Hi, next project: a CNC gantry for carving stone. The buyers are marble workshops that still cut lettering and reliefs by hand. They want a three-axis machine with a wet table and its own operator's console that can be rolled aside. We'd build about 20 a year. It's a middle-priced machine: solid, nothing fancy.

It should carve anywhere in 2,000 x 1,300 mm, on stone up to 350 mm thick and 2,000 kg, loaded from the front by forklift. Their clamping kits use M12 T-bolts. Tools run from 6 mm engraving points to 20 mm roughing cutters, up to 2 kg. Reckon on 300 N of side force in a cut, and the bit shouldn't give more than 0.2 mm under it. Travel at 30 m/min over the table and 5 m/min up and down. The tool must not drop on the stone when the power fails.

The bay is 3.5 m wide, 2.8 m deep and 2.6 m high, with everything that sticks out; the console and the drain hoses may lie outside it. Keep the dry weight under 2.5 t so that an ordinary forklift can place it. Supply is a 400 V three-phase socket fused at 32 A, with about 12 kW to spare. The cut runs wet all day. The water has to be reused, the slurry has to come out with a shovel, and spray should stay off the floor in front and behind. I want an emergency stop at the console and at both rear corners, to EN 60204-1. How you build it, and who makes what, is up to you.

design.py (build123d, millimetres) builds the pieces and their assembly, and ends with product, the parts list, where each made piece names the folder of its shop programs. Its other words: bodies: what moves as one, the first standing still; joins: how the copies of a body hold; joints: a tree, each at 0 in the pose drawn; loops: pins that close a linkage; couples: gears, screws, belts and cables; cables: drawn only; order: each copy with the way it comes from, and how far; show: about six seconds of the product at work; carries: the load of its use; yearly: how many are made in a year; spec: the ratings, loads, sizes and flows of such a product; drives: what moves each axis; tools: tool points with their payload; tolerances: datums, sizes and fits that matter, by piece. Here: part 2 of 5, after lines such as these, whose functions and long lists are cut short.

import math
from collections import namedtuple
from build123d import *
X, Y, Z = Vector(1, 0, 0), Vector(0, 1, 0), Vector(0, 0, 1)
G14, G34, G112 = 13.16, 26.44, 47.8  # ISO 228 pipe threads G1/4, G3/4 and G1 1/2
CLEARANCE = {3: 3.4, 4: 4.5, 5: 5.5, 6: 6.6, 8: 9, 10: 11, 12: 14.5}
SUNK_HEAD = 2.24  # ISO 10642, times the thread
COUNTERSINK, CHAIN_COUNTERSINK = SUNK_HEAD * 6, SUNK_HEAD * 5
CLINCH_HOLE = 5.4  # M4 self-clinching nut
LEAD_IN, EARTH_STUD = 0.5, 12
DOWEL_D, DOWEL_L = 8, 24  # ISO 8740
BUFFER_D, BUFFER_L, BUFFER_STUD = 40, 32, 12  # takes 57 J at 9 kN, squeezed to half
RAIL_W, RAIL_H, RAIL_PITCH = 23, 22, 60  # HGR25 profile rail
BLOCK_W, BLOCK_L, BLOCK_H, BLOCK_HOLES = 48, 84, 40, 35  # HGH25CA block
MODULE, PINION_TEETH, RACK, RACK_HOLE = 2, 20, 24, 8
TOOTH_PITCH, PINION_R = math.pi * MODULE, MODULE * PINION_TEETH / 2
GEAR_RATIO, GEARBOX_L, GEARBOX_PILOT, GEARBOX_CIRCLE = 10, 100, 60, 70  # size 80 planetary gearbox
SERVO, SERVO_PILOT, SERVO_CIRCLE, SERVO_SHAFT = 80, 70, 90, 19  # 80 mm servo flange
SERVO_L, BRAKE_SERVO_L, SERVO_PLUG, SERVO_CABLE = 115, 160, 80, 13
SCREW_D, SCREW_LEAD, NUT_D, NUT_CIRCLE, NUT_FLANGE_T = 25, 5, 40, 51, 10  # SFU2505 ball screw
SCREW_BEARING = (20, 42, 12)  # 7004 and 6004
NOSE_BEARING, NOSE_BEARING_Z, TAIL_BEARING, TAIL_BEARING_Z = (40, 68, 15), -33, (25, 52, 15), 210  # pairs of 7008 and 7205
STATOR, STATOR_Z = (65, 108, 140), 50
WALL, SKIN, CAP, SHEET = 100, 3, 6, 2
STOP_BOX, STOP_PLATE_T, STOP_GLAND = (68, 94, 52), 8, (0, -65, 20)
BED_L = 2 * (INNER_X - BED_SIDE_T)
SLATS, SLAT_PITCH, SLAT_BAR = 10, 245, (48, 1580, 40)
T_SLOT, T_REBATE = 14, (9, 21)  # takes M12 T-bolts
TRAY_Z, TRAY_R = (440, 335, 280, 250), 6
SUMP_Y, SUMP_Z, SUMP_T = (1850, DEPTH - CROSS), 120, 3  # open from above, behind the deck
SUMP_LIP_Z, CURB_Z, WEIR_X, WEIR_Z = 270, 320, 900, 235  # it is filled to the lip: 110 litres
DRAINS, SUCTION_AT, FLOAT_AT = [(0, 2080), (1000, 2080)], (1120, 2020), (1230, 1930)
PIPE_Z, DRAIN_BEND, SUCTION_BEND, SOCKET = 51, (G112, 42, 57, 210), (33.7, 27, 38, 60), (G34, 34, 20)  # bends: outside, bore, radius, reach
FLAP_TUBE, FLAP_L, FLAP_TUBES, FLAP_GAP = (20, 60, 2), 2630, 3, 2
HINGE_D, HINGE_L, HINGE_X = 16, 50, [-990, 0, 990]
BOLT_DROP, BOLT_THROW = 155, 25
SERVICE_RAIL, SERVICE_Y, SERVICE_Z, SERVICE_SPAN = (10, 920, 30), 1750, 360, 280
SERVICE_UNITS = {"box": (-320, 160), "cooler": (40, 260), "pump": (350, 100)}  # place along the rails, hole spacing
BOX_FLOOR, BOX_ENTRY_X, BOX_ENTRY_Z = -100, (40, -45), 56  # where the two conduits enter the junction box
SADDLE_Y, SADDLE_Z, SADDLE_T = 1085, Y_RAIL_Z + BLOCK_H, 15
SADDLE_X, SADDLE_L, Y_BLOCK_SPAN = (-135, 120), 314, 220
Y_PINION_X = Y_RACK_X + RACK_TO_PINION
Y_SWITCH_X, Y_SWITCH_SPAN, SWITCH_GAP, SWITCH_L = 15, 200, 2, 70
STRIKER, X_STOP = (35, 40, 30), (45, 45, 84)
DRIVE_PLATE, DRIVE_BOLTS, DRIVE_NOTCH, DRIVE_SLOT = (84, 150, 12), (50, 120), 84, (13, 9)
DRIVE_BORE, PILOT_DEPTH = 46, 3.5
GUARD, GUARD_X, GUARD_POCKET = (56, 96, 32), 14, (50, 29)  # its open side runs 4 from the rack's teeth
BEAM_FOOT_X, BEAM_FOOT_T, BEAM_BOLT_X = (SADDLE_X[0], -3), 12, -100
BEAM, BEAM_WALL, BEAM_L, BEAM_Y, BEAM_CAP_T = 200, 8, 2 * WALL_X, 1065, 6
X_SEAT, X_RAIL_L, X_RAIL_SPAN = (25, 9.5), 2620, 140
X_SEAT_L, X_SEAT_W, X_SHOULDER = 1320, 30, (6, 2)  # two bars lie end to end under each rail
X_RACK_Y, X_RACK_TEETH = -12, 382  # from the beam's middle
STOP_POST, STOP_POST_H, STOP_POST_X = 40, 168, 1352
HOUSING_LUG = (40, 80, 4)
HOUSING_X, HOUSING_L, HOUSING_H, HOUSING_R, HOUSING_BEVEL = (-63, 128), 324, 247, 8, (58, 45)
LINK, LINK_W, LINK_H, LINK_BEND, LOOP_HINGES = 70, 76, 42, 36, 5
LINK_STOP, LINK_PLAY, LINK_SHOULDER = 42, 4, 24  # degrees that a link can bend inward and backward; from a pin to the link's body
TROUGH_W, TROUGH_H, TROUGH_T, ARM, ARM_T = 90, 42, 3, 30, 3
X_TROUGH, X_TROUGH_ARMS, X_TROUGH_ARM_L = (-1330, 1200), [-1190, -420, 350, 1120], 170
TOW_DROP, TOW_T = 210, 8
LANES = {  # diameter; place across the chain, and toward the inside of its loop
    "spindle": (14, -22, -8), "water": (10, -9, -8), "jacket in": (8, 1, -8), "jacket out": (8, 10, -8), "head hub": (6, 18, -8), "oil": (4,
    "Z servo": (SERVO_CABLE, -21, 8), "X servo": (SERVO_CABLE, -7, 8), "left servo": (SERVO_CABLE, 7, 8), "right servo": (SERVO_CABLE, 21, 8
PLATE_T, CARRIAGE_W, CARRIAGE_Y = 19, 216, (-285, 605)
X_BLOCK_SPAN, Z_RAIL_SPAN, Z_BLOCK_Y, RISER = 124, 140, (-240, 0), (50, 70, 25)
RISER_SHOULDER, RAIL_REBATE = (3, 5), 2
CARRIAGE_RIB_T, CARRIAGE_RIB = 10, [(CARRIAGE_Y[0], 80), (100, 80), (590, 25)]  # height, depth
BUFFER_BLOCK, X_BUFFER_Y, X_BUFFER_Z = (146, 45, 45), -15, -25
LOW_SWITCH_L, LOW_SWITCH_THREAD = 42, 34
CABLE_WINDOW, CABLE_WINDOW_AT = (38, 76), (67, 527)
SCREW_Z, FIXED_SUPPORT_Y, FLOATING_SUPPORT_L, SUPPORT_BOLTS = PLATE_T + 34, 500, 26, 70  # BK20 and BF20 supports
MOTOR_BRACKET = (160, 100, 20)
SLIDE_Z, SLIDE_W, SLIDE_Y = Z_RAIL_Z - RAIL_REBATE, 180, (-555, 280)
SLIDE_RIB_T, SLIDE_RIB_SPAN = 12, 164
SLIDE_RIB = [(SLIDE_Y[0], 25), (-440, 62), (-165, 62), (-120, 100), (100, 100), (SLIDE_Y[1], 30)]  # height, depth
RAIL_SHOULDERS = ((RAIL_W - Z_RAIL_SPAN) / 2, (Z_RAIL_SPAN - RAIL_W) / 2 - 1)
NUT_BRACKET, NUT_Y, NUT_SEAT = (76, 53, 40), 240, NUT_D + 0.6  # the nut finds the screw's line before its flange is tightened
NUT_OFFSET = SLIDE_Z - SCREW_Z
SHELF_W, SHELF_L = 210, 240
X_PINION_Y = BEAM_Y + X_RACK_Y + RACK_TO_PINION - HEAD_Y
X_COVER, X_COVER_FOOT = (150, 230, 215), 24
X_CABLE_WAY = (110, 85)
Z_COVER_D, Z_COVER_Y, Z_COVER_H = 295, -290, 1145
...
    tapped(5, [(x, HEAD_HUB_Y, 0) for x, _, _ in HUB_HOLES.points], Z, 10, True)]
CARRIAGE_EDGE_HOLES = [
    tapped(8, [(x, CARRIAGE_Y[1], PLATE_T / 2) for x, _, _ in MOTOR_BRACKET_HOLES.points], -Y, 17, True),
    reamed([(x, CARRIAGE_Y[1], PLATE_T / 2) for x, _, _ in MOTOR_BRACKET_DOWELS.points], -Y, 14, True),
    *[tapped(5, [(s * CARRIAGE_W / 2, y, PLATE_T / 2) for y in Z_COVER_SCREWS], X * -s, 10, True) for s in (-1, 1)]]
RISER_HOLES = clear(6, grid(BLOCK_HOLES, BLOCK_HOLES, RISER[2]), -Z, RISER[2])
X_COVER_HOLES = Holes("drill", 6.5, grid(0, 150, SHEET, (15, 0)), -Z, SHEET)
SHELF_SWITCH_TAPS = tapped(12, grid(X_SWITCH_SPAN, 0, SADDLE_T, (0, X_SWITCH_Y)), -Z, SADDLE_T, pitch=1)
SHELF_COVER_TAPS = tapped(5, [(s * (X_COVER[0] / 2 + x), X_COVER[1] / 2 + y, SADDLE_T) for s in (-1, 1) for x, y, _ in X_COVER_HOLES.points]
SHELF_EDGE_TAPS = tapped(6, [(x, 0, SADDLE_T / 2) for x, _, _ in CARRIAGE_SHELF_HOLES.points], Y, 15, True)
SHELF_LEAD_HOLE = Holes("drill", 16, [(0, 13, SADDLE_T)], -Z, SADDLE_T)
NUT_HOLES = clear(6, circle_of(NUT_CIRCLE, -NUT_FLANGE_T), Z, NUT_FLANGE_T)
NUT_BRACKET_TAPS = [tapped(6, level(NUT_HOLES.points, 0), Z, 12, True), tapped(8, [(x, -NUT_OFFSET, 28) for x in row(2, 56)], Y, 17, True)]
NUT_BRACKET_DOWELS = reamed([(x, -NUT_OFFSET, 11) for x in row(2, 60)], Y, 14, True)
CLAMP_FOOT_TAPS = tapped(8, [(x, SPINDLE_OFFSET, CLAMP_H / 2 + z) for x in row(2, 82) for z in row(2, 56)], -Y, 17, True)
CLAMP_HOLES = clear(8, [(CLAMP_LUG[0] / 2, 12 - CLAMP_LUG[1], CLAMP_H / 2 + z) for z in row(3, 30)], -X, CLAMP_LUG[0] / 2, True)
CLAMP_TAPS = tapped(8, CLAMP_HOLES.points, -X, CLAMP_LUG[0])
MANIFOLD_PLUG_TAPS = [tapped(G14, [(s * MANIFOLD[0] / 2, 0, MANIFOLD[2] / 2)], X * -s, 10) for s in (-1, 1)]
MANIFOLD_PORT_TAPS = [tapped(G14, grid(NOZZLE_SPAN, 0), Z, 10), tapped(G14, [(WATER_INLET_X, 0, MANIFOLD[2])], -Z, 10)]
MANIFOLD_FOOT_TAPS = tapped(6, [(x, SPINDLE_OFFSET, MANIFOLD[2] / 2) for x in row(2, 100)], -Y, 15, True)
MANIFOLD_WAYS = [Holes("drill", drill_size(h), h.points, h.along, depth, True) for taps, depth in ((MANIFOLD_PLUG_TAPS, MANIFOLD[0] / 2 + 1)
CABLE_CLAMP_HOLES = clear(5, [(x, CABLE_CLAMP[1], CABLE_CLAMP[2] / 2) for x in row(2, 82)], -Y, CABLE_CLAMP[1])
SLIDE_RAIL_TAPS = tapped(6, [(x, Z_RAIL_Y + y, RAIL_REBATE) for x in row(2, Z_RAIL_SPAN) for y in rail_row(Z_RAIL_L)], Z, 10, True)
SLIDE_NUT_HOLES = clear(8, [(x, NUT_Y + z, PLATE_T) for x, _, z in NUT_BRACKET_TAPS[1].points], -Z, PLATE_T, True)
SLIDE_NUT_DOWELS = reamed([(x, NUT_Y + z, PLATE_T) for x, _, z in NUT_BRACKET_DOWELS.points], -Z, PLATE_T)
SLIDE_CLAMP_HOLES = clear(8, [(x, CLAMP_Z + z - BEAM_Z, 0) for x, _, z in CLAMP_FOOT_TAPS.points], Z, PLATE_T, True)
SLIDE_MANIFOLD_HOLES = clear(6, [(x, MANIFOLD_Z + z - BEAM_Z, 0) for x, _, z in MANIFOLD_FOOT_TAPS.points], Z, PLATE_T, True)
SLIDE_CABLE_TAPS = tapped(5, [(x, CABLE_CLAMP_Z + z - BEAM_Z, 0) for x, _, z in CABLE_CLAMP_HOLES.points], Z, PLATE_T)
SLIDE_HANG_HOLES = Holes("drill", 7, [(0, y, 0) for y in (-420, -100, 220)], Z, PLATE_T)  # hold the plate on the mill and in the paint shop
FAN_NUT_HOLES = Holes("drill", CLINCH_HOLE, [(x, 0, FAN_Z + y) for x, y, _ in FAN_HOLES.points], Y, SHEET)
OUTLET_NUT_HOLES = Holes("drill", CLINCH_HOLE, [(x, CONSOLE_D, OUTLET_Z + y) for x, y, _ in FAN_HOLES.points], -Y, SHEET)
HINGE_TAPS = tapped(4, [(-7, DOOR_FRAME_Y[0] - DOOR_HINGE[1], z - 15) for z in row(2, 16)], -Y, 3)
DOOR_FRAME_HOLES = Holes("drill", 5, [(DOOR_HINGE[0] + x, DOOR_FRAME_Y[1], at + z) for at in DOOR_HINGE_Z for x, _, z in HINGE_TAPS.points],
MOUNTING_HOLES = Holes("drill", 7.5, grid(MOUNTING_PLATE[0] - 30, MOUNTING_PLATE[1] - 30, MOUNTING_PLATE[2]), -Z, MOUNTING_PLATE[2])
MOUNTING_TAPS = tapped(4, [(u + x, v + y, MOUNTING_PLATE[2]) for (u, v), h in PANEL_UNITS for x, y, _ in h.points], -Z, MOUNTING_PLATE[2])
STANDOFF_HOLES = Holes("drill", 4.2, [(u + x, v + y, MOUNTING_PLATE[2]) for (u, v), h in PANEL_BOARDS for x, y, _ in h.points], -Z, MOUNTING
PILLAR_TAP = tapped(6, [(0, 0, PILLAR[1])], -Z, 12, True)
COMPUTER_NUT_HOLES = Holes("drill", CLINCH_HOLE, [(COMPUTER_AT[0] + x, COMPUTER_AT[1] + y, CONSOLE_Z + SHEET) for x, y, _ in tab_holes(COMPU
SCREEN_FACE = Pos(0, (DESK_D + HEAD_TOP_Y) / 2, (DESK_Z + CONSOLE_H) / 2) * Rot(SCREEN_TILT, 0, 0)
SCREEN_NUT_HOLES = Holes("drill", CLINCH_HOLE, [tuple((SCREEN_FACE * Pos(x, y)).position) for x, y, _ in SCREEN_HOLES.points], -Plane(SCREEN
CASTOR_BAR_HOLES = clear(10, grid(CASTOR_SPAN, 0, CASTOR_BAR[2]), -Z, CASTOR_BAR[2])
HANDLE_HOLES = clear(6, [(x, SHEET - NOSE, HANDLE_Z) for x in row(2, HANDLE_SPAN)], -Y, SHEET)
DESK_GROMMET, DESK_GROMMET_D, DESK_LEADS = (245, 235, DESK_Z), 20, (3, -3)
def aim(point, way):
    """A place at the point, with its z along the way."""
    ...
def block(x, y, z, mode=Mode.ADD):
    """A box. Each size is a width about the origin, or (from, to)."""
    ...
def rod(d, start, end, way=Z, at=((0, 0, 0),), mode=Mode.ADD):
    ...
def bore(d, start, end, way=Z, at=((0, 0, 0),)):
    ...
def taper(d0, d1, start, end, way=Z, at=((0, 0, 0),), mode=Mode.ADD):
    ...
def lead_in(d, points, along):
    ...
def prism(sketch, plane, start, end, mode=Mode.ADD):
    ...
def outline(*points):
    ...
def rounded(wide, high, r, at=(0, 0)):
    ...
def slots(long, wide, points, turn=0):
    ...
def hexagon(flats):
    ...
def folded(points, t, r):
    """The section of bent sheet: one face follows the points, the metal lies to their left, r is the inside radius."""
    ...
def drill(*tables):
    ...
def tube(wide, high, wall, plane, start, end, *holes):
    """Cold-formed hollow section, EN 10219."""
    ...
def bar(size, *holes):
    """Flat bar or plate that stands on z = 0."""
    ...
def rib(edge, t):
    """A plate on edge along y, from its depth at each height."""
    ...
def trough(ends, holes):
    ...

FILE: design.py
def make_sump():
    """Slurry settles left of the weir, and is shovelled out from above; right of it a curb keeps the tray's water out of the pump's chamber."""
    front, rear = SUMP_Y
    with BuildPart() as part:
        prism(folded([(front, CURB_Z), (front, SUMP_Z), (rear, SUMP_Z), (rear, TRAY_Z[0])], SUMP_T, TRAY_R), Plane.YZ, -BED_L / 2, BED_L / 2)
        block((-BED_L / 2, WEIR_X), (front, front + SUMP_T), (SUMP_LIP_Z, CURB_Z), Mode.SUBTRACT)
        for d, ports in ((DRAIN_BEND[1], DRAINS), (24, (SUCTION_AT, FLOAT_AT))):
            bore(d, 0, SUMP_T, at=[(*at, SUMP_Z) for at in ports])
    return part.part


def make_weir():
    with BuildPart() as part:
        block((0, SUMP_T), (SUMP_Y[0] + SUMP_T, SUMP_Y[1] - SUMP_T), (SUMP_Z + SUMP_T, WEIR_Z))
        fillet(part.edges().filter_by(Axis.X).group_by(Axis.Z)[0], TRAY_R)
    return part.part


def make_slat_bar():
    """Two of these, rebate to rebate, leave a T-slot."""
    with BuildPart() as part:
        block(SLAT_BAR[0], SLAT_BAR[1], (0, SLAT_BAR[2]))
        block((-SLAT_BAR[0] / 2, T_REBATE[0] - SLAT_BAR[0] / 2), SLAT_BAR[1], (0, T_REBATE[1]), Mode.SUBTRACT)
        drill(SLAT_HOLES)
    return part.part


def make_flap_tube():
    return tube(*FLAP_TUBE, Plane.YZ, -FLAP_L / 2, FLAP_L / 2)


def make_flap_edge_tube():
    return tube(*FLAP_TUBE, Plane.YZ, -FLAP_L / 2, FLAP_L / 2, FLAP_HOLES, FLAP_SPACER_HOLES)


# ---------------------------------------------------------------- bridge

def drive_seat(place):
    """The notch that a gearbox slides into, and the slots that set its pinion's backlash."""
    prism(slots(3 * DRIVE_NOTCH, DRIVE_NOTCH, [(DRIVE_NOTCH, 0)]), Plane(place), 0, SADDLE_T, Mode.SUBTRACT)
    prism(slots(*DRIVE_SLOT, grid(*DRIVE_BOLTS)), Plane(place), 0, SADDLE_T, Mode.SUBTRACT)


def make_saddle():
    with BuildPart() as part:
        prism(rounded(SADDLE_X[1] - SADDLE_X[0], SADDLE_L, 6, (sum(SADDLE_X) / 2, 0)), Plane.XY, 0, SADDLE_T)
        drive_seat(Pos(Y_PINION_X, 0))
        drill(SADDLE_BLOCK_HOLES, SADDLE_TOW_HOLES, SADDLE_BOLT_HOLES, SADDLE_DOWELS, SADDLE_SWITCH_TAPS, SADDLE_STRIKER_HOLES)
    return part.part


def make_y_striker():
    """Hangs under the saddle's end, beside the guide block, and meets the buffer."""
    return bar(STRIKER, STRIKER_TAPS)


def make_drive_plate():
    with BuildPart() as part:
        top = DRIVE_PLATE[2]
        prism(rounded(*DRIVE_PLATE[:2], 6), Plane.XY, 0, top)
        bore(DRIVE_BORE, 0, top)
        bore(GEARBOX_PILOT, top - PILOT_DEPTH, top)
        lead_in(GEARBOX_PILOT, [(0, 0, top)], -Z)
        drill(DRIVE_PLATE_TAPS, DRIVE_PLATE_HOLES, GUARD_TAPS)
    return part.part


def make_pinion_guard():
    (wide, long, top), (across, deep) = GUARD, GUARD_POCKET
    with BuildPart() as part:
        prism(rounded(wide, long, 6, (GUARD_X, 0)), Plane.XY, 0, top)
        bore(across, top - deep, top)
        drill(GUARD_HOLES)
    return part.part


def make_bridge_beam():
    return tube(BEAM, BEAM, BEAM_WALL, Plane.YZ, -BEAM_L / 2, BEAM_L / 2, BEAM_TAPS)


def make_beam_foot():
    with BuildPart() as part:
        block(BEAM_FOOT_X, SADDLE_L, (0, BEAM_FOOT_T))
        drill(BEAM_FOOT_TAPS, BEAM_FOOT_DOWELS)
    return part.part


def make_beam_cap():
    with BuildPart() as part:
        prism(rounded(BEAM - BEAM_WALL, BEAM - BEAM_WALL, 12), Plane.XY, 0, BEAM_CAP_T)
        bore(12, 0, BEAM_CAP_T)  # vent
    return part.part


def make_x_seat():
    """The rail bears against the shoulder."""
    edge = -RAIL_W / 2 - X_SHOULDER[0]
    with BuildPart() as part:
        block(X_SEAT_L, (edge, edge + X_SEAT_W), (0, X_SEAT[1]))
        block(X_SEAT_L, (edge, -RAIL_W / 2), (0, X_SEAT[1] + X_SHOULDER[1]))
        drill(X_SEAT_TAPS)
    return part.part


def make_rack_seat():
    return bar((round(X_RACK_TEETH * TOOTH_PITCH), *X_SEAT), RACK_SEAT_TAPS)


def make_stop_post():
    return bar((STOP_POST, STOP_POST, STOP_POST_H), STOP_POST_TAPS)


def make_x_stop():
    return bar(X_STOP)


def make_housing_lug():
    return tube(*HOUSING_LUG, Plane.XY, 0, STOP_POST_H - X_RAIL_SPAN, HOUSING_LUG_TAP)


def make_end_housing():
    (inner, outer), side = HOUSING_X, HOUSING_L / 2
    with BuildPart() as part:
        prism(folded([(inner, -side), (outer, -side), (outer, side), (inner, side)], SHEET, HOUSING_R), Plane.XY, 0, HOUSING_H)
        prism(outline((inner, HOUSING_H - HOUSING_BEVEL[1]), (inner + HOUSING_BEVEL[0], HOUSING_H), (inner, HOUSING_H)), Plane.XZ, -side, side, Mode.SUBTRACT)
        drill(*HOUSING_HOLES)
    return part.part


def make_housing_lid():
    # Its seams stop 100 short of the housing's screws, so that the sides spring onto post and lugs
    (run, fall), crease, side = HOUSING_BEVEL, HOUSING_X[0] + HOUSING_BEVEL[0], HOUSING_L / 2 - SHEET
    with BuildPart() as part:
        prism(folded([(HOUSING_X[1] - SHEET, 0), (crease, 0), (crease - 0.6 * run, -0.6 * fall)], SHEET, SHEET), Plane.XZ, -side, side)
        fillet(part.edges().filter_by(Axis.Z).group_by(Axis.X)[-1], HOUSING_R)
    return part.part


def make_x_trough():
    return trough(X_TROUGH, X_TROUGH_HOLES)


def make_x_trough_arm():
    return tube(ARM, ARM, ARM_T, Plane.XZ, -X_TROUGH_ARM_L, 0)


def make_y_tow_bracket():
    with BuildPart() as part:
        low = -TOW_DROP - TOW_T
        prism(folded([(62, low), (154, low), (154, 0), (78, 0)], TOW_T, 10), Plane.XZ, -155, -85)
        drill(*Y_TOW_TAPS)
    return part.part


# ---------------------------------------------------------------- carriage and slide

def make_carriage_plate():
    with BuildPart() as part:
        block(CARRIAGE_W, CARRIAGE_Y, (0, PLATE_T))
        prism(slots(*CABLE_WINDOW[::-1], [CABLE_WINDOW_AT], 90), Plane.XY, 0, PLATE_T, Mode.SUBTRACT)
        drill(CARRIAGE_X_HOLES, CARRIAGE_Z_HOLES, CARRIAGE_SHELF_HOLES, CARRIAGE_BUFFER_HOLES, CARRIAGE_SUPPORT_TAPS, *CARRIAGE_FITTING_HOLES, *CARRIAGE_EDGE_HOLES)
    return part.part


def make_carriage_rib():
    return rib(CARRIAGE_RIB, CARRIAGE_RIB_T)


def make_riser():
    """A Z block bears against the shoulder; all four are cut in one set-up on the welded carriage."""
    edge = BLOCK_W / 2 + RISER_SHOULDER[0]
    with BuildPart() as part:
        block((edge - RISER[0], edge), RISER[1], (0, RISER[2]))
        block((BLOCK_W / 2, edge), RISER[1], (0, RISER[2] + RISER_SHOULDER[1]))
        drill(RISER_HOLES)
    return part.part


def make_buffer_block():
    """Carries both X buffers, between the rails."""
    return bar(BUFFER_BLOCK, BUFFER_BLOCK_TAPS, *BUFFER_TAPS)


def make_x_shelf():
    with BuildPart() as part:
        block(SHELF_W, (0, SHELF_L), (0, SADDLE_T))
        drive_seat(Pos(0, X_PINION_Y) * Rot(0, 0, 90))
        drill(SHELF_SWITCH_TAPS, SHELF_COVER_TAPS, SHELF_EDGE_TAPS, SHELF_LEAD_HOLE)
    return part.part


def make_x_cover_side():
    with BuildPart() as part:
        prism(folded([(-SHEET, X_COVER[2]), (-SHEET, 0), (X_COVER_FOOT, 0)], SHEET, SHEET), Plane.XZ, *row(2, X_COVER[1]))
        fillet(part.edges().filter_by(Axis.X).group_by(Axis.Z)[-1], 2 * SHEET)
        drill(X_COVER_HOLES)
    return part.part


def make_x_cover_hood():
    wide, deep, high = X_COVER
    with BuildPart() as part:
        prism(folded([(deep, 0), (deep, high), (0, high)], SHEET, SHEET), Plane.YZ, *row(2, wide - 2 * SHEET))
        prism(rounded(X_CABLE_WAY[0], 2 * X_CABLE_WAY[1], 10), Plane.XY, high - SHEET, high, Mode.SUBTRACT)
    return part.part


def make_motor_bracket():
    wide, deep, top = MOTOR_BRACKET
    with BuildPart() as part:
        prism(rounded(wide, deep, 4, (0, SCREW_Z - deep / 2)), Plane.XY, 0, top)
        bore(SERVO_PILOT, 0, top)
        lead_in(SERVO_PILOT, [(0, 0, top)], -Z)
        drill(MOTOR_BRACKET_HOLES, MOTOR_BRACKET_DOWELS, MOTOR_BRACKET_TAPS)
    return part.part


def make_nut_bracket():
    wide, deep, high = NUT_BRACKET
    with BuildPart() as part:
        prism(rounded(wide, deep, 2, (0, deep / 2 - NUT_OFFSET)), Plane.XY, 0, high)
        bore(NUT_SEAT, 0, high)
        lead_in(NUT_SEAT, [(0, 0, 0)], Z)
        drill(*NUT_BRACKET_TAPS, NUT_BRACKET_DOWELS)
    return part.part


def make_z_slide():
    """The left rail bears against its shoulder. The right one has play, finds its line in the blocks, and is tightened then."""
    with BuildPart() as part:
        block(SLIDE_W, SLIDE_Y, (RAIL_REBATE, PLATE_T))
        block(RAIL_SHOULDERS, SLIDE_Y, (0, RAIL_REBATE))
        drill(SLIDE_RAIL_TAPS, SLIDE_NUT_HOLES, SLIDE_NUT_DOWELS, SLIDE_CLAMP_HOLES, SLIDE_MANIFOLD_HOLES, SLIDE_CABLE_TAPS, SLIDE_HANG_HOLES)
    return part.part


def make_slide_rib():
    return rib(SLIDE_RIB, SLIDE_RIB_T)


def clamp_outline():
    with BuildSketch(mode=Mode.PRIVATE) as sketch:
        Circle(CLAMP_D / 2)
        Rectangle(CLAMP_FOOT, SPINDLE_OFFSET, align=(Align.CENTER, Align.MIN))
        Rectangle(*CLAMP_LUG, align=(Align.CENTER, Align.MAX))
        fillet([v for v in sketch.vertices() if abs(math.hypot(v.X, v.Y) - CLAMP_D / 2) < 0.01 and abs(v.Y) > 1], CLAMP_BLEND)
    return sketch.sketch


def make_spindle_clamp():
    """Three screws across the slit draw it shut on the spindle."""
    with BuildPart() as part:
        prism(clamp_outline(), Plane.XY, 0, CLAMP_H)
        bore(SPINDLE_D, 0, CLAMP_H)
        lead_in(SPINDLE_D, [(0, 0, CLAMP_H)], -Z)
        block(CLAMP_SLIT, (-CLAMP_LUG[1], 0), (0, CLAMP_H), Mode.SUBTRACT)
        drill(CLAMP_FOOT_TAPS, CLAMP_TAPS, CLAMP_HOLES)
        bore(CLAMP_HOLES.sink[0], 0, CLAMP_BLEND, X, CLAMP_HOLES.points)
    return part.part


def make_manifold():
    """One G1/4 inlet feeds two G1/4 outlets; the spindle's lines pass through the window."""
    wide, deep, high = MANIFOLD
    with BuildPart() as part:
        front = SPINDLE_OFFSET - deep
        prism(rounded(wide, MANIFOLD_ARM, 4, (0, front + MANIFOLD_ARM / 2)), Plane.XY, 0, high)
        prism(rounded(MANIFOLD_STEM, deep, 4, (0, front + deep / 2)), Plane.XY, 0, high)
        fillet([e for e in part.edges().filter_by(Axis.Z) if math.dist((abs(e.center().X), e.center().Y), (MANIFOLD_STEM / 2, front + MANIFOLD_ARM)) < 0.01], 12)
        prism(slots(*MANIFOLD_WINDOW, [(0, SPINDLE_PORT_Y)]), Plane.XY, 0, high, Mode.SUBTRACT)
        drill(*MANIFOLD_WAYS, *MANIFOLD_PLUG_TAPS, *MANIFOLD_PORT_TAPS, MANIFOLD_FOOT_TAPS)
    return part.part


def make_cable_guide():
    """Two of these, groove to groove, grip the spindle's lines on the slide."""
    with BuildPart() as part:
        block(CABLE_CLAMP[0], (0, CABLE_CLAMP[1]), (0, CABLE_CLAMP[2]))
        for x, d in HEAD_LINES.values():
            bore(d - CABLE_PINCH, 0, CABLE_CLAMP[2], at=[(x, 0, 0)])
        drill(CABLE_CLAMP_HOLES)
    return part.part


def z_cover_holes(side):
    return Holes("drill", 6.5, [(side * (CARRIAGE_W / 2 + SHEET), -PLATE_T / 2, y - Z_COVER_Y) for y in Z_COVER_SCREWS], X * -side, SHEET)


def make_z_cover():
    """Front and right side."""
    side = CARRIAGE_W / 2
    with BuildPart() as part:
        prism(folded([(-side, -Z_COVER_D), (side + SHEET, -Z_COVER_D), (side + SHEET, 0)], SHEET, SHEET), Plane.XY, 0, Z_COVER_H)
        drill(z_cover_holes(1))
    return part.part


def make_z_cover_side():
    with BuildPart() as part:
        block((-CARRIAGE_W / 2 - SHEET, -CARRIAGE_W / 2), (-Z_COVER_D, 0), (0, Z_COVER_H))
        drill(z_cover_holes(-1))
    return part.part


def make_z_cover_lid():
    """Top, and the back above the motor bracket."""
    with BuildPart() as part:
        drop = Z_COVER_Y + Z_COVER_H - CARRIAGE_Y[1] - MOTOR_BRACKET[2] - 2
        prism(folded([(0, -drop), (0, 0), (SHEET - Z_COVER_D, 0)], SHEET, SHEET), Plane.YZ, *row(2, CARRIAGE_W))
        fillet(part.edges().filter_by(Axis.Z).group_by(Axis.Y)[0], SHEET)
    return part.part


def make_tow_flange():
    return bar(TOW_FLANGE, TOW_FLANGE_HOLES)


def make_tow_arm():
    return tube(ARM, ARM, ARM_T, Plane.XY, 0, TOW_ARM_L)


def make_tow_post():
    return tube(ARM, ARM, ARM_T, Plane.XY, 0, TOW_POST_L)


def make_tow_foot():
    return bar(TOW_FOOT, TOW_FOOT_TAPS)


# ---------------------------------------------------------------- console

def make_console_side():
    with BuildPart() as part:
        prism(outline((0, CONSOLE_Z), (CONSOLE_D, CONSOLE_Z), (CONSOLE_D, CONSOLE_H), (HEAD_TOP_Y, CONSOLE_H), *DESK_LINE[::-1]), Plane.YZ, -SHEET / 2, SHEET / 2)
        bore(PANEL_HOLE, -SHEET, SHEET, X, [(0, *SIDE_SWITCH)])
    return part.part


def make_console_back():
    """Floor and back."""
    with BuildPart() as part:
        prism(folded([(0, CONSOLE_Z), (CONSOLE_D, CONSOLE_Z), (CONSOLE_D, CONSOLE_H - SHEET)], SHEET, SHEET), Plane.YZ, *row(2, CONSOLE_IN))
        bore(CLEARANCE[10], 0, SHEET, at=[(*p, CONSOLE_Z) for p in CASTORS])
        for at, d in ((CONDUIT, CONDUIT_THREAD), (SERVO_CONDUIT, SERVO_CONDUIT_THREAD), (MAINS, MAINS_THREAD)):
            bore(d + 0.5, 0, SHEET, -Y, [at])
        prism(rounded(FAN_CUT, FAN_CUT, 3, (0, OUTLET_Z)), Plane.XZ, -CONSOLE_D, SHEET - CONSOLE_D, Mode.SUBTRACT)
        drill(COMPUTER_NUT_HOLES, OUTLET_NUT_HOLES)
    return part.part


def make_console_desk():
    with BuildPart() as part:
        prism(folded([(DESK_D + 10, DESK_Z), *DESK_LINE[-2::-1], (20, DOOR_TOP)], SHEET, SHEET), Plane.YZ, *row(2, CONSOLE_IN))
        bore(DESK_GROMMET_D, -SHEET, 0, at=[DESK_GROMMET])
        drill(HANDLE_HOLES)
    return part.part


def make_console_head():
    with BuildPart() as part:
        foot = (SCREEN_FACE * Pos(0, SHEET / math.tan(math.radians(SCREEN_TILT)) - math.hypot(HEAD_TOP_Y - DESK_D, CONSOLE_H - DESK_Z) / 2)).position
        prism(folded([(CONSOLE_D, CONSOLE_H), (HEAD_TOP_Y, CONSOLE_H), (foot.Y, foot.Z)], SHEET, SHEET), Plane.YZ, *row(2, CONSOLE_IN))
        prism(rounded(*SCREEN_CUT, 3), Plane(SCREEN_FACE), -2 * SHEET, SHEET, Mode.SUBTRACT)
        bore(PANEL_HOLE, -SHEET, 2 * SHEET, SCREEN_NUT_HOLES.along, [(SCREEN_FACE * Pos(KEY_SWITCH_X, 0)).position])
        drill(SCREEN_NUT_HOLES)
    return part.part


def make_console_door():
    low, top = DOOR_Z
    with BuildPart() as part:
        prism(folded([(DOOR_FLANGE, top), (0, top), (0, low), (DOOR_FLANGE, low)], SHEET, SHEET), Plane.YZ, *row(2, DOOR_W))
        prism(rounded(FAN_CUT, FAN_CUT, 3, (0, FAN_Z)), Plane.XZ, -SHEET, 0, Mode.SUBTRACT)
        bore(LOCK_D + 0.5, 0, SHEET, Y, [(LOCK_AT[0], 0, LOCK_AT[1])])
        drill(FAN_NUT_HOLES)
    return part.part


def make_castor_bar():
    return bar(CASTOR_BAR, CASTOR_BAR_HOLES)


def make_door_frame():
    """The door's seal presses on its face, and the lock's cam turns behind it."""
    with BuildPart() as part:
        block(CONSOLE_IN, DOOR_FRAME_Y, (CONSOLE_Z + SHEET, DOOR_TOP))
        prism(rounded(*DOORWAY, 10, (0, sum(DOOR_Z) / 2)), Plane.XZ, -DOOR_FRAME_Y[1], 0, Mode.SUBTRACT)
        drill(DOOR_FRAME_HOLES)
    return part.part


def make_pillar():
    with BuildPart() as part:
        rod(PILLAR[0], 0, PILLAR[1])
        drill(PILLAR_TAP)
    return part.part

def make_mounting_plate():
    return bar(MOUNTING_PLATE, MOUNTING_HOLES, MOUNTING_TAPS, STANDOFF_HOLES)


def make_relay_board():
    return bar((*RELAY_BOARD, BOARD_T), board_holes(RELAY_BOARD))


# ---------------------------------------------------------------- bought: fasteners

def make_cap_screw(m, length):
    head, key = {3: (5.5, 2.5), 4: (7, 3), 5: (8.5, 4), 6: (10, 5), 8: (13, 6), 10: (16, 8)}[m]
    with BuildPart() as part:
        rod(m, -length, 0)
        rod(head, 0, m)
        prism(hexagon(key), Plane.XY, 0.45 * m, m, Mode.SUBTRACT)
    return part.part


def make_button_screw(m, length):
    with BuildPart() as part:
        rod(m, -length, 0)
        taper(1.9 * m, 1.72 * m, 0, 0.22 * m)
        taper(1.72 * m, 0.8 * m, 0.22 * m, 0.55 * m)
        prism(hexagon(0.6 * m), Plane.XY, 0.2 * m, m, Mode.SUBTRACT)
    return part.part


def make_countersunk_screw(m, length):
    head, (key, socket) = SUNK_HEAD * m, {5: (3, 2), 6: (4, 2.5)}[m]
    with BuildPart() as part:
        rod(m, -length, 0)
        taper(m, head, (m - head) / 2, 0)
        prism(hexagon(key), Plane.XY, -socket, 0, Mode.SUBTRACT)
    return part.part


def make_wall_bolt():
    with BuildPart() as part:
        rod(12, -30, 0)
        prism(hexagon(18), Plane.XY, 0, 7.5)
    return part.part


def make_set_screw():
    with BuildPart() as part:
        rod(6, -6, 0)
        prism(hexagon(3), Plane.XY, -2.3, 0, Mode.SUBTRACT)
    return part.part


def make_nut(m, flats, high):
    with BuildPart() as part:
        prism(hexagon(flats), Plane.XY, 0, high)
        bore(m, 0, high)
    return part.part


def make_clinch_nut():
    with BuildPart() as part:
        rod(7.9, 0, 2)
        rod(CLINCH_HOLE, -0.9, 0)
        bore(4, -1, 2)
    return part.part


def make_earth_stud():
    with BuildPart() as part:
        rod(12, 0, 4)
        prism(hexagon(10), Plane.XY, 4, 9)
        rod(6, 9, EARTH_STUD)
    return part.part


def make_ring(inner, outer, high):
    with BuildPart() as part:
        rod(outer, 0, high)
        bore(inner, 0, high)
    return part.part


def make_dowel():
    with BuildPart() as part:
        rod(DOWEL_D, 0, DOWEL_L)
        chamfer(part.edges().filter_by(GeomType.CIRCLE), 0.8)
    return part.part


# ---------------------------------------------------------------- bought: guides and drives

def rail_section(play=0):
    side = RAIL_W / 2
    half = [(side, 0), (side, 7), (8, 10.5), (8, 13), (side, 16.5), (side, 20), (side - 2, RAIL_H + play)]
    return outline(*[(y + play, z) for y, z in half], *[(-y - play, z) for y, z in half[::-1]])


def make_rail(length):
    with BuildPart() as part:
        prism(rail_section(), Plane.YZ, -length / 2, length / 2)
        for k in (0, -1):  # lead-in for the blocks' wipers and balls
            chamfer(part.faces().sort_by(Axis.X)[k].edges(), 1)
        drill(rail_holes(length))
    return part.part


BLOCK_TAPS = tapped(6, grid(BLOCK_HOLES, BLOCK_HOLES, BLOCK_H), -Z, 9)


def make_guide_block():
    with BuildPart() as part:
        block(58, BLOCK_W, (5.5, BLOCK_H))
        block(BLOCK_L, BLOCK_W - 1, (6, BLOCK_H - 1))  # end caps and wipers
        prism(rail_section(0.02), Plane.YZ, -BLOCK_L / 2, BLOCK_L / 2, Mode.SUBTRACT)
        drill(BLOCK_TAPS)
    return part.part


def make_rack(teeth):
    flank, end = math.tan(math.radians(20)), teeth * TOOTH_PITCH / 2
    tip, root, floor = TOOTH_PITCH / 4 - MODULE * flank, TOOTH_PITCH / 4 + 1.25 * MODULE * flank, RACK - 2.25 * MODULE
    tooth = [(root, floor), (tip, RACK), (-tip, RACK), (-root, floor)]
    with BuildPart() as part:
        edge = [(-end, 0), (end, 0), (end, floor), *[(x + u, v) for x in row(teeth, -TOOTH_PITCH) for u, v in tooth], (-end, floor)]
        extrude(Face(Wire.make_polygon(edge)), RACK, dir=Z)
        drill(rack_holes(teeth))
    return part.part


PINION_TAP = tapped(6, [(-17, 0, -11)], X, 7.5)


def make_pinion():
    base, backlash = PINION_R * math.cos(math.radians(20)), 0.08
    involute = lambda r: math.tan(math.acos(base / r)) - math.acos(base / r)
    half = lambda r: (TOOTH_PITCH / 2 - backlash) / (2 * PINION_R) + involute(PINION_R) - involute(max(r, base))
    spot = lambda r, k, side: Vector(r, 0).rotate(Axis.Z, 360 * k / PINION_TEETH + side * math.degrees(half(r)))
    root, tip = PINION_R - 1.25 * MODULE, PINION_R + MODULE
    with BuildPart() as part:
        with BuildSketch(Plane.XY.offset(-38)):
            with BuildLine():
                for k in range(PINION_TEETH):
                    for side in (-1, 1):
                        Line(spot(root, k, side), spot(base, k, side))
                        Spline(*[spot(base + (tip - base) * f, k, side) for f in (0, 0.15, 0.4, 0.7, 1)])
                    RadiusArc(spot(tip, k, -1), spot(tip, k, 1), -tip)
                    RadiusArc(spot(root, k, 1), spot(root, k + 1, -1), -root)
            make_face()
        extrude(amount=20)
        rod(34, -18, -4)
        bore(20, -38, -4)
        block((0, 12.8), 6, (-38, -4), Mode.SUBTRACT)  # DIN 6885 keyway
        drill(PINION_TAP)
    return part.part


def hub_holes(x, z):
    """The seat and the thread of an M4 screw across a clamping hub's slit."""
    return clear(4, [(x, 4, z)], -Y, 4), tapped(4, [(x, 0, z)], -Y, 14)


def clamping_hub(x, z):
    block((0, 30), 1.5, (z - 11, z + 11), Mode.SUBTRACT)
    drill(*hub_holes(x, z))
    bore(7.6, 4, 30, Y, [(x, 0, z)])


INPUT_HUB, COUPLING_HUBS = (14, GEARBOX_L - 14), [(15, 11), (15, 49)]
GEARBOX_TAPS = [tapped(6, circle_of(GEARBOX_CIRCLE, 0), Z, 13), tapped(5, circle_of(SERVO_CIRCLE, GEARBOX_L), -Z, 12)]


def make_gearbox_case():
    with BuildPart() as part:
        rod(GEARBOX_PILOT - 0.03, -3, 0)
        rod(SERVO, 0, 70)
        prism(rounded(SERVO, SERVO, 6), Plane.XY, 70, GEARBOX_L)
        bore(25.04, -3, 20)
        bore(54.04, 20, 55.04)
        bore(44.04, 55, GEARBOX_L)
        bore(9, 0, SERVO / 2, Y, [(INPUT_HUB[0], 0, INPUT_HUB[1])])  # way for the key
        bore(SERVO_PILOT, GEARBOX_L - 4, GEARBOX_L)
        drill(*GEARBOX_TAPS)
    return part.part


def make_gearbox_output():
    with BuildPart() as part:
        rod(20, -38, -4)
        block((0, 12.5), 6, (-35, -7))  # key
        rod(25, -4, 20.04)
        rod(54, 20.04, 55)  # planet carrier
    return part.part


def make_gearbox_input():
    with BuildPart() as part:
        rod(44, 55.1, GEARBOX_L - 6)
        bore(SERVO_SHAFT, GEARBOX_L - 36, GEARBOX_L)
        clamping_hub(*INPUT_HUB)
    return part.part


def make_servo_case(length):
    with BuildPart() as part:
        prism(rounded(SERVO, SERVO, 6), Plane.XY, 0, length - 22)
        for x, y, _ in grid(SERVO, SERVO):
            prism(rounded(30, 30, 6, (x, y)), Plane.XY, 8, length, Mode.SUBTRACT)
        rod(SERVO_PILOT - 0.03, -3, 0)
        rod(72, length - 22, length)  # encoder
        rod(22, SERVO / 2, SERVO / 2 + 22, Y, [(0, 0, SERVO_PLUG)])  # keyed hybrid socket
        bore(SERVO_SHAFT + 0.04, -3, 15)
        bore(46.04, 15, 80)
        drill(SERVO_HOLES)
    return part.part


def make_servo_rotor():
    with BuildPart() as part:
        rod(SERVO_SHAFT, -35, 15.04)
        rod(46, 15.04, 79.96)
    return part.part


def make_ball_screw():
    """From the floating support upward."""
    with BuildPart() as part:
        rod(SCREW_D, 13, FIXED_SUPPORT_Y)
        rod(20, -13, FIXED_SUPPORT_Y + 50)
        rod(17, FIXED_SUPPORT_Y + 50, FIXED_SUPPORT_Y + 80)
    return part.part


def make_ball_nut():
    with BuildPart() as part:
        rod(62, -NUT_FLANGE_T, 0)
        block(62, 48, (-NUT_FLANGE_T, 0), Mode.INTERSECT)
        rod(NUT_D - 0.03, 0, 41)
        bore(SCREW_D + 0.04, -NUT_FLANGE_T, 41)
        drill(NUT_HOLES)
    return part.part


def make_bearing(inner, outer, wide, rows=1):
    """A sealed ball bearing, or a matched pair."""
    with BuildPart() as part:
        rod(outer, 0, rows * wide)
        for z in (0, rows * wide - 0.5):  # the seals lie below the rings' faces
            bore(outer - (outer - inner) / 4, z, z + 0.5)
            rod(inner + (outer - inner) / 4, z, z + 0.5)
        bore(inner + 0.02, 0, rows * wide)
    return part.part


def make_screw_support(length, span, bearings):
    with BuildPart() as part:
        block(88, length, (0, 40))
        block(52, length, (40, 60))
        for d, long in ((20.04, length), (SCREW_BEARING[1], bearings * SCREW_BEARING[2])):
            bore(d, -long / 2, long / 2, Y, [(0, 0, SCREW_Z - PLATE_T)])
        drill(support_holes(span))
    return part.part


def make_coupling():
    with BuildPart() as part:
        rod(44, 0, 22)
        rod(38, 22, 38)
        rod(44, 38, 60)
        bore(17, 0, 30)
        bore(SERVO_SHAFT, 30, 60)
        for hub in COUPLING_HUBS:
            clamping_hub(*hub)
    return part.part


def make_buffer():
    with BuildPart() as part:
        rod(BUFFER_D, 0, BUFFER_L)
        fillet(part.edges().sort_by(Axis.Z)[-1], 4)
        rod(8, -BUFFER_STUD, 0)
    return part.part


def make_proximity_switch():
    with BuildPart() as part:
        rod(12, 0, SWITCH_L - 6)
        rod(9, SWITCH_L - 6, SWITCH_L)
    return part.part


def make_low_switch():
    with BuildPart() as part:
        rod(12, 0, LOW_SWITCH_THREAD)
        rod(10, LOW_SWITCH_THREAD, LOW_SWITCH_L)
    return part.part


# ---------------------------------------------------------------- bought: spindle and water

def make_spindle_body():
    with BuildPart() as part:
        rod(SPINDLE_D - 0.02, 0, SPINDLE_L)
        chamfer(part.edges().sort_by(Axis.Z)[0], 2)
        rod(92, -35, 0)
        taper(70, 92, -52, -35)  # labyrinth cover
        bore(SPINDLE_D - 6, STATOR_Z, SPINDLE_L)  # water jacket
        rod(STATOR[1] + 5, STATOR_Z, SPINDLE_L)
        bore(STATOR[1], STATOR_Z, STATOR_Z + STATOR[2])
        for (_, outer, wide), z in ((NOSE_BEARING, NOSE_BEARING_Z), (TAIL_BEARING, TAIL_BEARING_Z)):
            bore(outer, z, z + 2 * wide)
        bore(32, 200, SPINDLE_L)
        bore(40.04, -52, 40)
        bore(64.04, 40, 200)
    return part.part


def make_spindle_cap():
    """End cap with the terminal box, power socket and jacket fittings."""
    top = SPINDLE_L + SPINDLE_CAP
    with BuildPart() as part:
        prism(rounded(76, 54, 6, (0, -67)), Plane.XY, SPINDLE_L - 102, SPINDLE_L + 5)
        bore(SPINDLE_D, 0, SPINDLE_L)
        rod(SPINDLE_D, SPINDLE_L, top)
        rod(26, top, top + 30, at=[(0, SPINDLE_PORT_Y, 0)])
        rod(14, top, top + 30, at=grid(2 * JACKET_X, 0, 0, (0, SPINDLE_PORT_Y)))
    return part.part


def make_spindle_shaft():
    with BuildPart() as part:
        rod(40, COLLET_Z + 8, 40.04)
        rod(64, 40.04, 199.96)  # rotor
        rod(TAIL_BEARING[0], 190, SPINDLE_L - 6)
        taper(32, 23, COLLET_Z + 8, COLLET_Z + 40, mode=Mode.SUBTRACT)  # ER32 seat, DIN 6499
        for side in ((-20, -16), (16, 20)):
            block(side, 40, (-80, -62), Mode.SUBTRACT)  # spanner flats
    return part.part


def make_collet():
    with BuildPart() as part:
        rod(32, 3, 8)
        taper(32, 23, 8, 40)
        bore(5.96, 0, 40)
        with Locations((0, 0, 17)), PolarLocations(0, 4, angular_range=180):
            Box(40, 0.6, 34, mode=Mode.SUBTRACT)
    return part.part


def make_collet_nut():
    with BuildPart() as part:
        rod(50, 0, 23)
        chamfer(part.edges().sort_by(Axis.Z)[0], 3)
        bore(24, 0, 3)
        bore(40, 3, 23)
        bore(6, 0, 12, at=circle_of(52, 0, range(0, 360, 60)))
    return part.part


def make_carving_bit():
    with BuildPart() as part:
        taper(0.3, 6, 0, 5)  # 60 degree point
        rod(6, 5, 60)
        block((0.1, 3), 6, (0, 12), Mode.SUBTRACT)  # ground to half, for the edge
    return part.part


def make_water_pipe():
    with BuildPart() as part:
        rod(G14, -WATER_PIPE_L, 8)
        prism(hexagon(22), Plane.XY, -WATER_PIPE_L, 34 - WATER_PIPE_L)  # ball valve
        block(8, (-19, -11), (10 - WATER_PIPE_L, 32 - WATER_PIPE_L))
        bore(8, -WATER_PIPE_L, 8)
        bore(G14, -WATER_PIPE_L, 10 - WATER_PIPE_L)
    return part.part


BEAD_PITCH, NOZZLE_TIP = 15, 32
LEFT_NOZZLE = [0] * 6 + [-15, -10, 5, 15, 20, 20, 20, 15, 15, 5, 5, 10, 5]  # degrees that each joint turns
RIGHT_NOZZLE = [0] * 9 + [5, 10, 10, 20, 25, 25, 25, 20, 15, 5]


def nozzle_line(turns):
    """The middles of the balls, and the tip."""
    balls, angle = [Vector(0, 0, -12)], 0
    for turn in turns:
        angle += math.radians(turn)
        balls.append(balls[-1] + Vector(math.sin(angle), 0, -math.cos(angle)) * BEAD_PITCH)
    return balls, balls[-1] + (balls[-1] - balls[-2]).normalized() * NOZZLE_TIP


def make_nozzle(turns):
    """Ball-jointed hose, bent in its XZ plane."""
    balls, tip = nozzle_line(turns)
    with BuildPart() as part:
        rod(G14, 0, 8)
        prism(hexagon(17), Plane.XY, -7, 0)
        taper(13, 7, 0, NOZZLE_TIP, (tip - balls[-1]).normalized(), balls[-1:])
        with Locations(*[aim(p, Y) for p in balls]):
            Sphere(9)
            Sphere(5, mode=Mode.SUBTRACT)
        for start, end in zip([Z * 8, *balls], [*balls, tip]):
            bore(5, 0, (end - start).length, (end - start).normalized(), [start])
    return part.part


def make_plug():
    with BuildPart() as part:
        rod(G14, -8, 0)
        prism(hexagon(6), Plane.XY, -5, 0, Mode.SUBTRACT)
    return part.part


def make_hose_fitting(thread, flats, hose):
    with BuildPart() as part:
        rod(thread, -8, 0)
        prism(hexagon(flats), Plane.XY, 0, 8)
        rod(hose + 6, 8, 30)
        bore(hose - 3, -8, 30)
    return part.part


def make_pipe_bend(outside, inside, r, reach):
    """Down from the sump's floor, then along x under the bed."""
    with BuildPart() as part:
        with BuildLine(Plane.XZ):
            FilletPolyline((0, 0), (0, PIPE_Z - SUMP_Z), (reach, PIPE_Z - SUMP_Z), radius=r)
        with BuildSketch():
            Circle(outside / 2)
            Circle(inside / 2, mode=Mode.SUBTRACT)
        sweep()
    return part.part


VALVE_THREAD, VALVE_L = 18, 130


def make_drain_valve():
    with BuildPart() as part:
        prism(hexagon(55), Plane.XY, -VALVE_THREAD, 80)
        rod(66, 8, 54)
        rod(42, 80, VALVE_L)  # hose tail
        rod(16, 0, 50, Y, [(0, 0, 31)])
        block((-12, 140), (50, 54), (20, 42))
        bore(G112, -VALVE_THREAD, 0)
        bore(38, 0, 12)
        bore(38, 50, VALVE_L)
    return part.part


def make_strainer():
    with BuildPart() as part:
        rod(G34, -12, 0)
        prism(hexagon(32), Plane.XY, 0, 10)
        rod(44, 10, 50)
        bore(42, 11, 49)
        bore(19, -12, 11)
        with Locations((0, 0, 30)), PolarLocations(21, 12):
            Box(4, 0.5, 30, mode=Mode.SUBTRACT)
    return part.part


def make_float_switch():
    with BuildPart() as part:
        rod(G34, -12, 0)
        prism(hexagon(32), Plane.XY, 0, 10)
        rod(10, -32, 100)  # its lower end guides the lead through the floor
        rod(40, 55, 90)
    return part.part


def service_flange(unit):
    prism(rounded(SERVICE_UNITS[unit][1] + 30, SERVICE_SPAN + 30, 6), Plane.XY, 0, 4)
    drill(service_holes(unit))


BOX_ENTRIES = [tapped(d, [(x, BOX_FLOOR, BOX_ENTRY_Z)], Y, 16, pitch=1.5) for x, d in zip(BOX_ENTRY_X, (CONDUIT_THREAD, SERVO_CONDUIT_THREAD))]


def make_junction_box():
    with BuildPart() as part:
        service_flange("box")
        prism(rounded(190, 120 - BOX_FLOOR, 8, (0, (120 + BOX_FLOOR) / 2)), Plane.XY, 4, 100)
        block(60, (120, 132), (4, 74))  # cable entry frames
        block((95, 105), (-85, 95), (4, 90))
        drill(*BOX_ENTRIES)
    return part.part


def make_spindle_cooler():
    with BuildPart() as part:
        service_flange("cooler")
        prism(rounded(300, 240, 10), Plane.XY, 4, 170)
        prism(slots(200, 8, [(0, y) for y in row(10, 18)]), Plane.XY, 166, 170, Mode.SUBTRACT)
        rod(14, 120, 132, Y, [(-120, 0, 36), (-90, 0, 27)])
        rod(44, 120, 135, Y, [(80, 0, 100)])
    return part.part


def make_water_pump():
    with BuildPart() as part:
        service_flange("pump")
        block(70, (-20, 90), (4, 30))
        rod(110, -50, 110, Y, [(0, 0, 75)])
        rod(130, -110, -50, Y, [(0, 0, 75)])
        rod(24, -135, -110, Y, [(0, 0, 75)])
        block((-105, -50), (-100, -50), (30, 80))  # solenoid valve
    return part.part


def make_oiler():
    with BuildPart() as part:
        prism(rounded(170, 40, 4), Plane.XY, 0, 4)
        prism(rounded(130, 96, 8), Plane.XY, 4, 74)
        drill(OILER_HOLES)
    return part.part


HUB_PORTS = [(x, 0, 30) for x in row(5, 17)]


def make_sensor_hub():
    with BuildPart() as part:
        prism(rounded(114, 30, 4), Plane.XY, 0, 4)
        block(86, 30, (4, 20))
        rod(12, -10, 0, at=HUB_PORTS)
        drill(HUB_HOLES)
    return part.part


def make_edge_grommet():
    with BuildPart() as part:
        block(88, (-2, 8), (-SHEET - 1.5, 1.5))
        block(88, (0, 8), (-SHEET, 0), Mode.SUBTRACT)
    return part.part


def make_window_grommet():
    wide, long = CABLE_WINDOW
    with BuildPart() as part:
        prism(slots(long, wide, [(0, 0)], 90), Plane.XY, 0, PLATE_T)
        for z in (-2, PLATE_T):
            prism(slots(long + 2, wide + 2, [(0, 0)], 90), Plane.XY, z, z + 2)
        for d, u, v in map(LANES.get, (*HEAD_LINES, "oil", "Z servo")):
            bore(d, -2, PLATE_T + 2, at=[(v, u, 0)])
    return part.part


# ---------------------------------------------------------------- bought: energy chain

def outer_cheeks(length):
    """Their heels meet the shoulder of the link before, and so end the bend."""
    side, stop = LINK_W / 2, math.radians(LINK_STOP + 0.2)
    for y in ((-side, 3.8 - side), (side - 3.8, side)):
        rod(LINK_H, *y, Y)
        block((0, length), y, LINK_H)
        block(((LINK_H / 2 * math.sin(stop) - LINK_SHOULDER) / math.cos(stop), 0), y, (-LINK_H / 2, 0))
    bore(12.2, -side, side, Y)


def inner_cheeks(x, span):
    side = LINK_W / 2
    for y, pin in (((4 - side, 8 - side), (-side, 4 - side)), ((side - 8, side - 4), (side - 4, side))):
        rod(LINK_H, *y, Y, [(x, 0, 0)])
        block(span, y, LINK_H)
        rod(12, *pin, Y, [(x, 0, 0)])


def make_chain_link():
    with BuildPart() as part:
        outer_cheeks(LINK - LINK_SHOULDER)
        inner_cheeks(LINK, (LINK_SHOULDER, LINK))
        block((LINK_SHOULDER, LINK - LINK_SHOULDER), LINK_W, LINK_H)
        block((0, LINK), LINK_W - 16, LINK_H - 7, Mode.SUBTRACT)
    return part.part


def make_chain_end(towed):
    """Its screws lie flush with the floor, under the clamped lines."""
    with BuildPart() as part:
        if towed:
            outer_cheeks(LINK)
        else:
            inner_cheeks(0, (0, LINK))
        block((LINK_SHOULDER, LINK), LINK_W, LINK_H)
        block((0, LINK), LINK_W - 16, (5 - LINK_H / 2, LINK_H), Mode.SUBTRACT)
        drill(CHAIN_END_HOLES)
        taper(CHAIN_COUNTERSINK, CHAIN_END_HOLES.d, 0, (CHAIN_COUNTERSINK - CHAIN_END_HOLES.d) / 2, -Z, CHAIN_END_HOLES.points, Mode.SUBTRACT)
    return part.part


def make_cable_clamp(inward):
    with BuildPart() as part:
        block((LINK - 12, LINK), LINK_W - 16, (5 - LINK_H / 2, LINK_H / 2))
        for d, u, v in LANES.values():
            bore(d, 0, LINK, X, [(0, u, inward * v)])
    return part.part


# ---------------------------------------------------------------- bought: fittings

def make_levelling_foot():
    with BuildPart() as part:
        rod(65, 0, 8)
        taper(65, 40, 8, 24)
        prism(hexagon(30), Plane.XY, 24, 40)
        rod(24, 40, 160)
    return part.part


def make_flap_hinge(pin):
    """Half of a weld-on hinge: the one with the pin, or the one with the eye."""
    r = HINGE_D / 2
    with BuildPart() as part:
        if pin:
            rod(HINGE_D - 0.4, -HINGE_L, 0, X)
            block((-HINGE_L, 0), (r - 4, r), (-30, 0))
            rod(9, 0, HINGE_L + 0.2, X)
            rod(13, HINGE_L + 0.2, HINGE_L + 3, X)
        else:
            rod(HINGE_D - 0.4, 0.1, HINGE_L + 0.1, X)
            block((0.1, HINGE_L + 0.1), (-r, 4 - r), (-30, 0))
            bore(9.1, 0, HINGE_L + 1, X)
    return part.part


def make_bolt_case():
    with BuildPart() as part:
        block((-100, 0), (-8, -3), 42)
        block((-100, 0), (-8, 6), 16)
        bore(8.2, -100, 0, X)
        block((-37 - BOLT_THROW, -33), 4.2, 16, Mode.SUBTRACT)
        drill(BOLT_CASE_TAPS)
    return part.part


def make_bolt_pin():
    with BuildPart() as part:
        rod(8, -70, BOLT_THROW + 8, X)
        rod(4, -24, 24, at=[(-35, 0, 0)])
    return part.part


def make_door_hinge(pin):
    with BuildPart() as part:
        if pin:
            rod(7.6, -30, 0)
            frame = DOOR_FRAME_Y[0] - DOOR_HINGE[1]
            block((-3, 0), (0, frame), (-30, 0))
            block((-11.5, 5), (frame - HINGE_TAPS.depth, frame), (-30, 0))
            drill(HINGE_TAPS)
            rod(4, 0, 30.1)
            rod(7, 30.1, 32)
        else:
            rod(7.6, 0, 30)
            block((-12, 0), (SHEET - DOOR_HINGE[1], -1.5), (0, 30))
            bore(4.1, 0, 30)
    return part.part


def make_door_seal():
    wide, high = DOOR_SEAL
    with BuildPart() as part:
        for out, mode in ((2 + wide, Mode.ADD), (2, Mode.SUBTRACT)):
            prism(rounded(DOORWAY[0] + 2 * out, DOORWAY[1] + 2 * out, 10 + out, (0, sum(DOOR_Z) / 2)), Plane.XZ, -SHEET - high, -SHEET, mode)
    return part.part


def make_lock_barrel():
    with BuildPart() as part:
        rod(24, 0, 4)
        rod(LOCK_D, -17.9, 0)
        bore(12.1, -18, 4)
    return part.part


LOCK_TAP = tapped(5, [(0, 0, -21)], Z, 12)


def make_lock_core():
    with BuildPart() as part:
        rod(12, -18, 4.1)
        rod(15, 4.1, 6)
        block(8, 8, (-20.8, -18))
        block(2, 9, (2, 6), Mode.SUBTRACT)
        drill(LOCK_TAP)
    return part.part


def make_lock_cam():
    with BuildPart() as part:
        block((-45, 9), 18, (-21, -18))
        chamfer(part.edges().filter_by(Axis.X).group_by(Axis.Z)[-1], 1.5)  # lead-in
        block(8, 8, (-21, -18), Mode.SUBTRACT)
    return part.part


def make_key_switch():
    with BuildPart() as part:
        rod(28, 0, 6)
        rod(22, -45, 12)
        block(2, 10, (6, 12), Mode.SUBTRACT)
    return part.part


def make_main_switch():
    with BuildPart() as part:
        prism(rounded(48, 66, 5), Plane.XY, 0, 5)
        rod(22, -60, 0)
        rod(40, 5, 18)
        prism(rounded(14, 46, 4), Plane.XY, 18, 34)
    return part.part


def make_stop_button():
    with BuildPart() as part:
        rod(40, 16, 30)
        fillet(part.edges().sort_by(Axis.Z)[-1], 6)
        rod(30, 0, 8)
        rod(22, -40, 16)
    return part.part


def make_stop_box():
    with BuildPart() as part:
        prism(rounded(*STOP_BOX[:2], 6), Plane.XY, 0, STOP_BOX[2])
        rod(20, 0, 20, Y, [STOP_GLAND])
        bore(22, STOP_BOX[2] - 40, STOP_BOX[2])
        drill(STOP_BOX_HOLES)
    return part.part


def make_gland(thread, grips):
    with BuildPart() as part:
        prism(hexagon(thread + 8), Plane.XY, 0, 8)
        rod(thread + 4, 8, 32)
        rod(thread, -12, 0)
        bore(grips, -12, 32)
    return part.part


def make_grommet(hole, lead_d, leads):
    """Slit to its holes, which seal round the leads."""
    with BuildPart() as part:
        rod(hole + 6, 0, 3)
        rod(hole, -SHEET, 0)
        rod(hole + 2, -SHEET - 2, -SHEET)
        bore(lead_d, -5, 3, at=[(0, y, 0) for y in leads])
    return part.part


CASTOR_WHEEL, CASTOR_TRAIL = 48, 14


def make_castor_fork():
    with BuildPart() as part:
        rod(10, CONSOLE_Z, CONSOLE_Z + 22)
        rod(42, CONSOLE_Z - 9, CONSOLE_Z)
        block(20, (15, 44), (CONSOLE_Z - 10, CONSOLE_Z - 7))  # brake pedal
        for x in (-14, 11):
            prism(outline((-15, CONSOLE_Z - 8), (CASTOR_TRAIL - 8, 16), (CASTOR_TRAIL + 8, 16), (15, CONSOLE_Z - 8)), Plane.YZ, x, x + 3)
        rod(6, -14, 14, X, [(0, CASTOR_TRAIL, CASTOR_WHEEL / 2)])
    return part.part
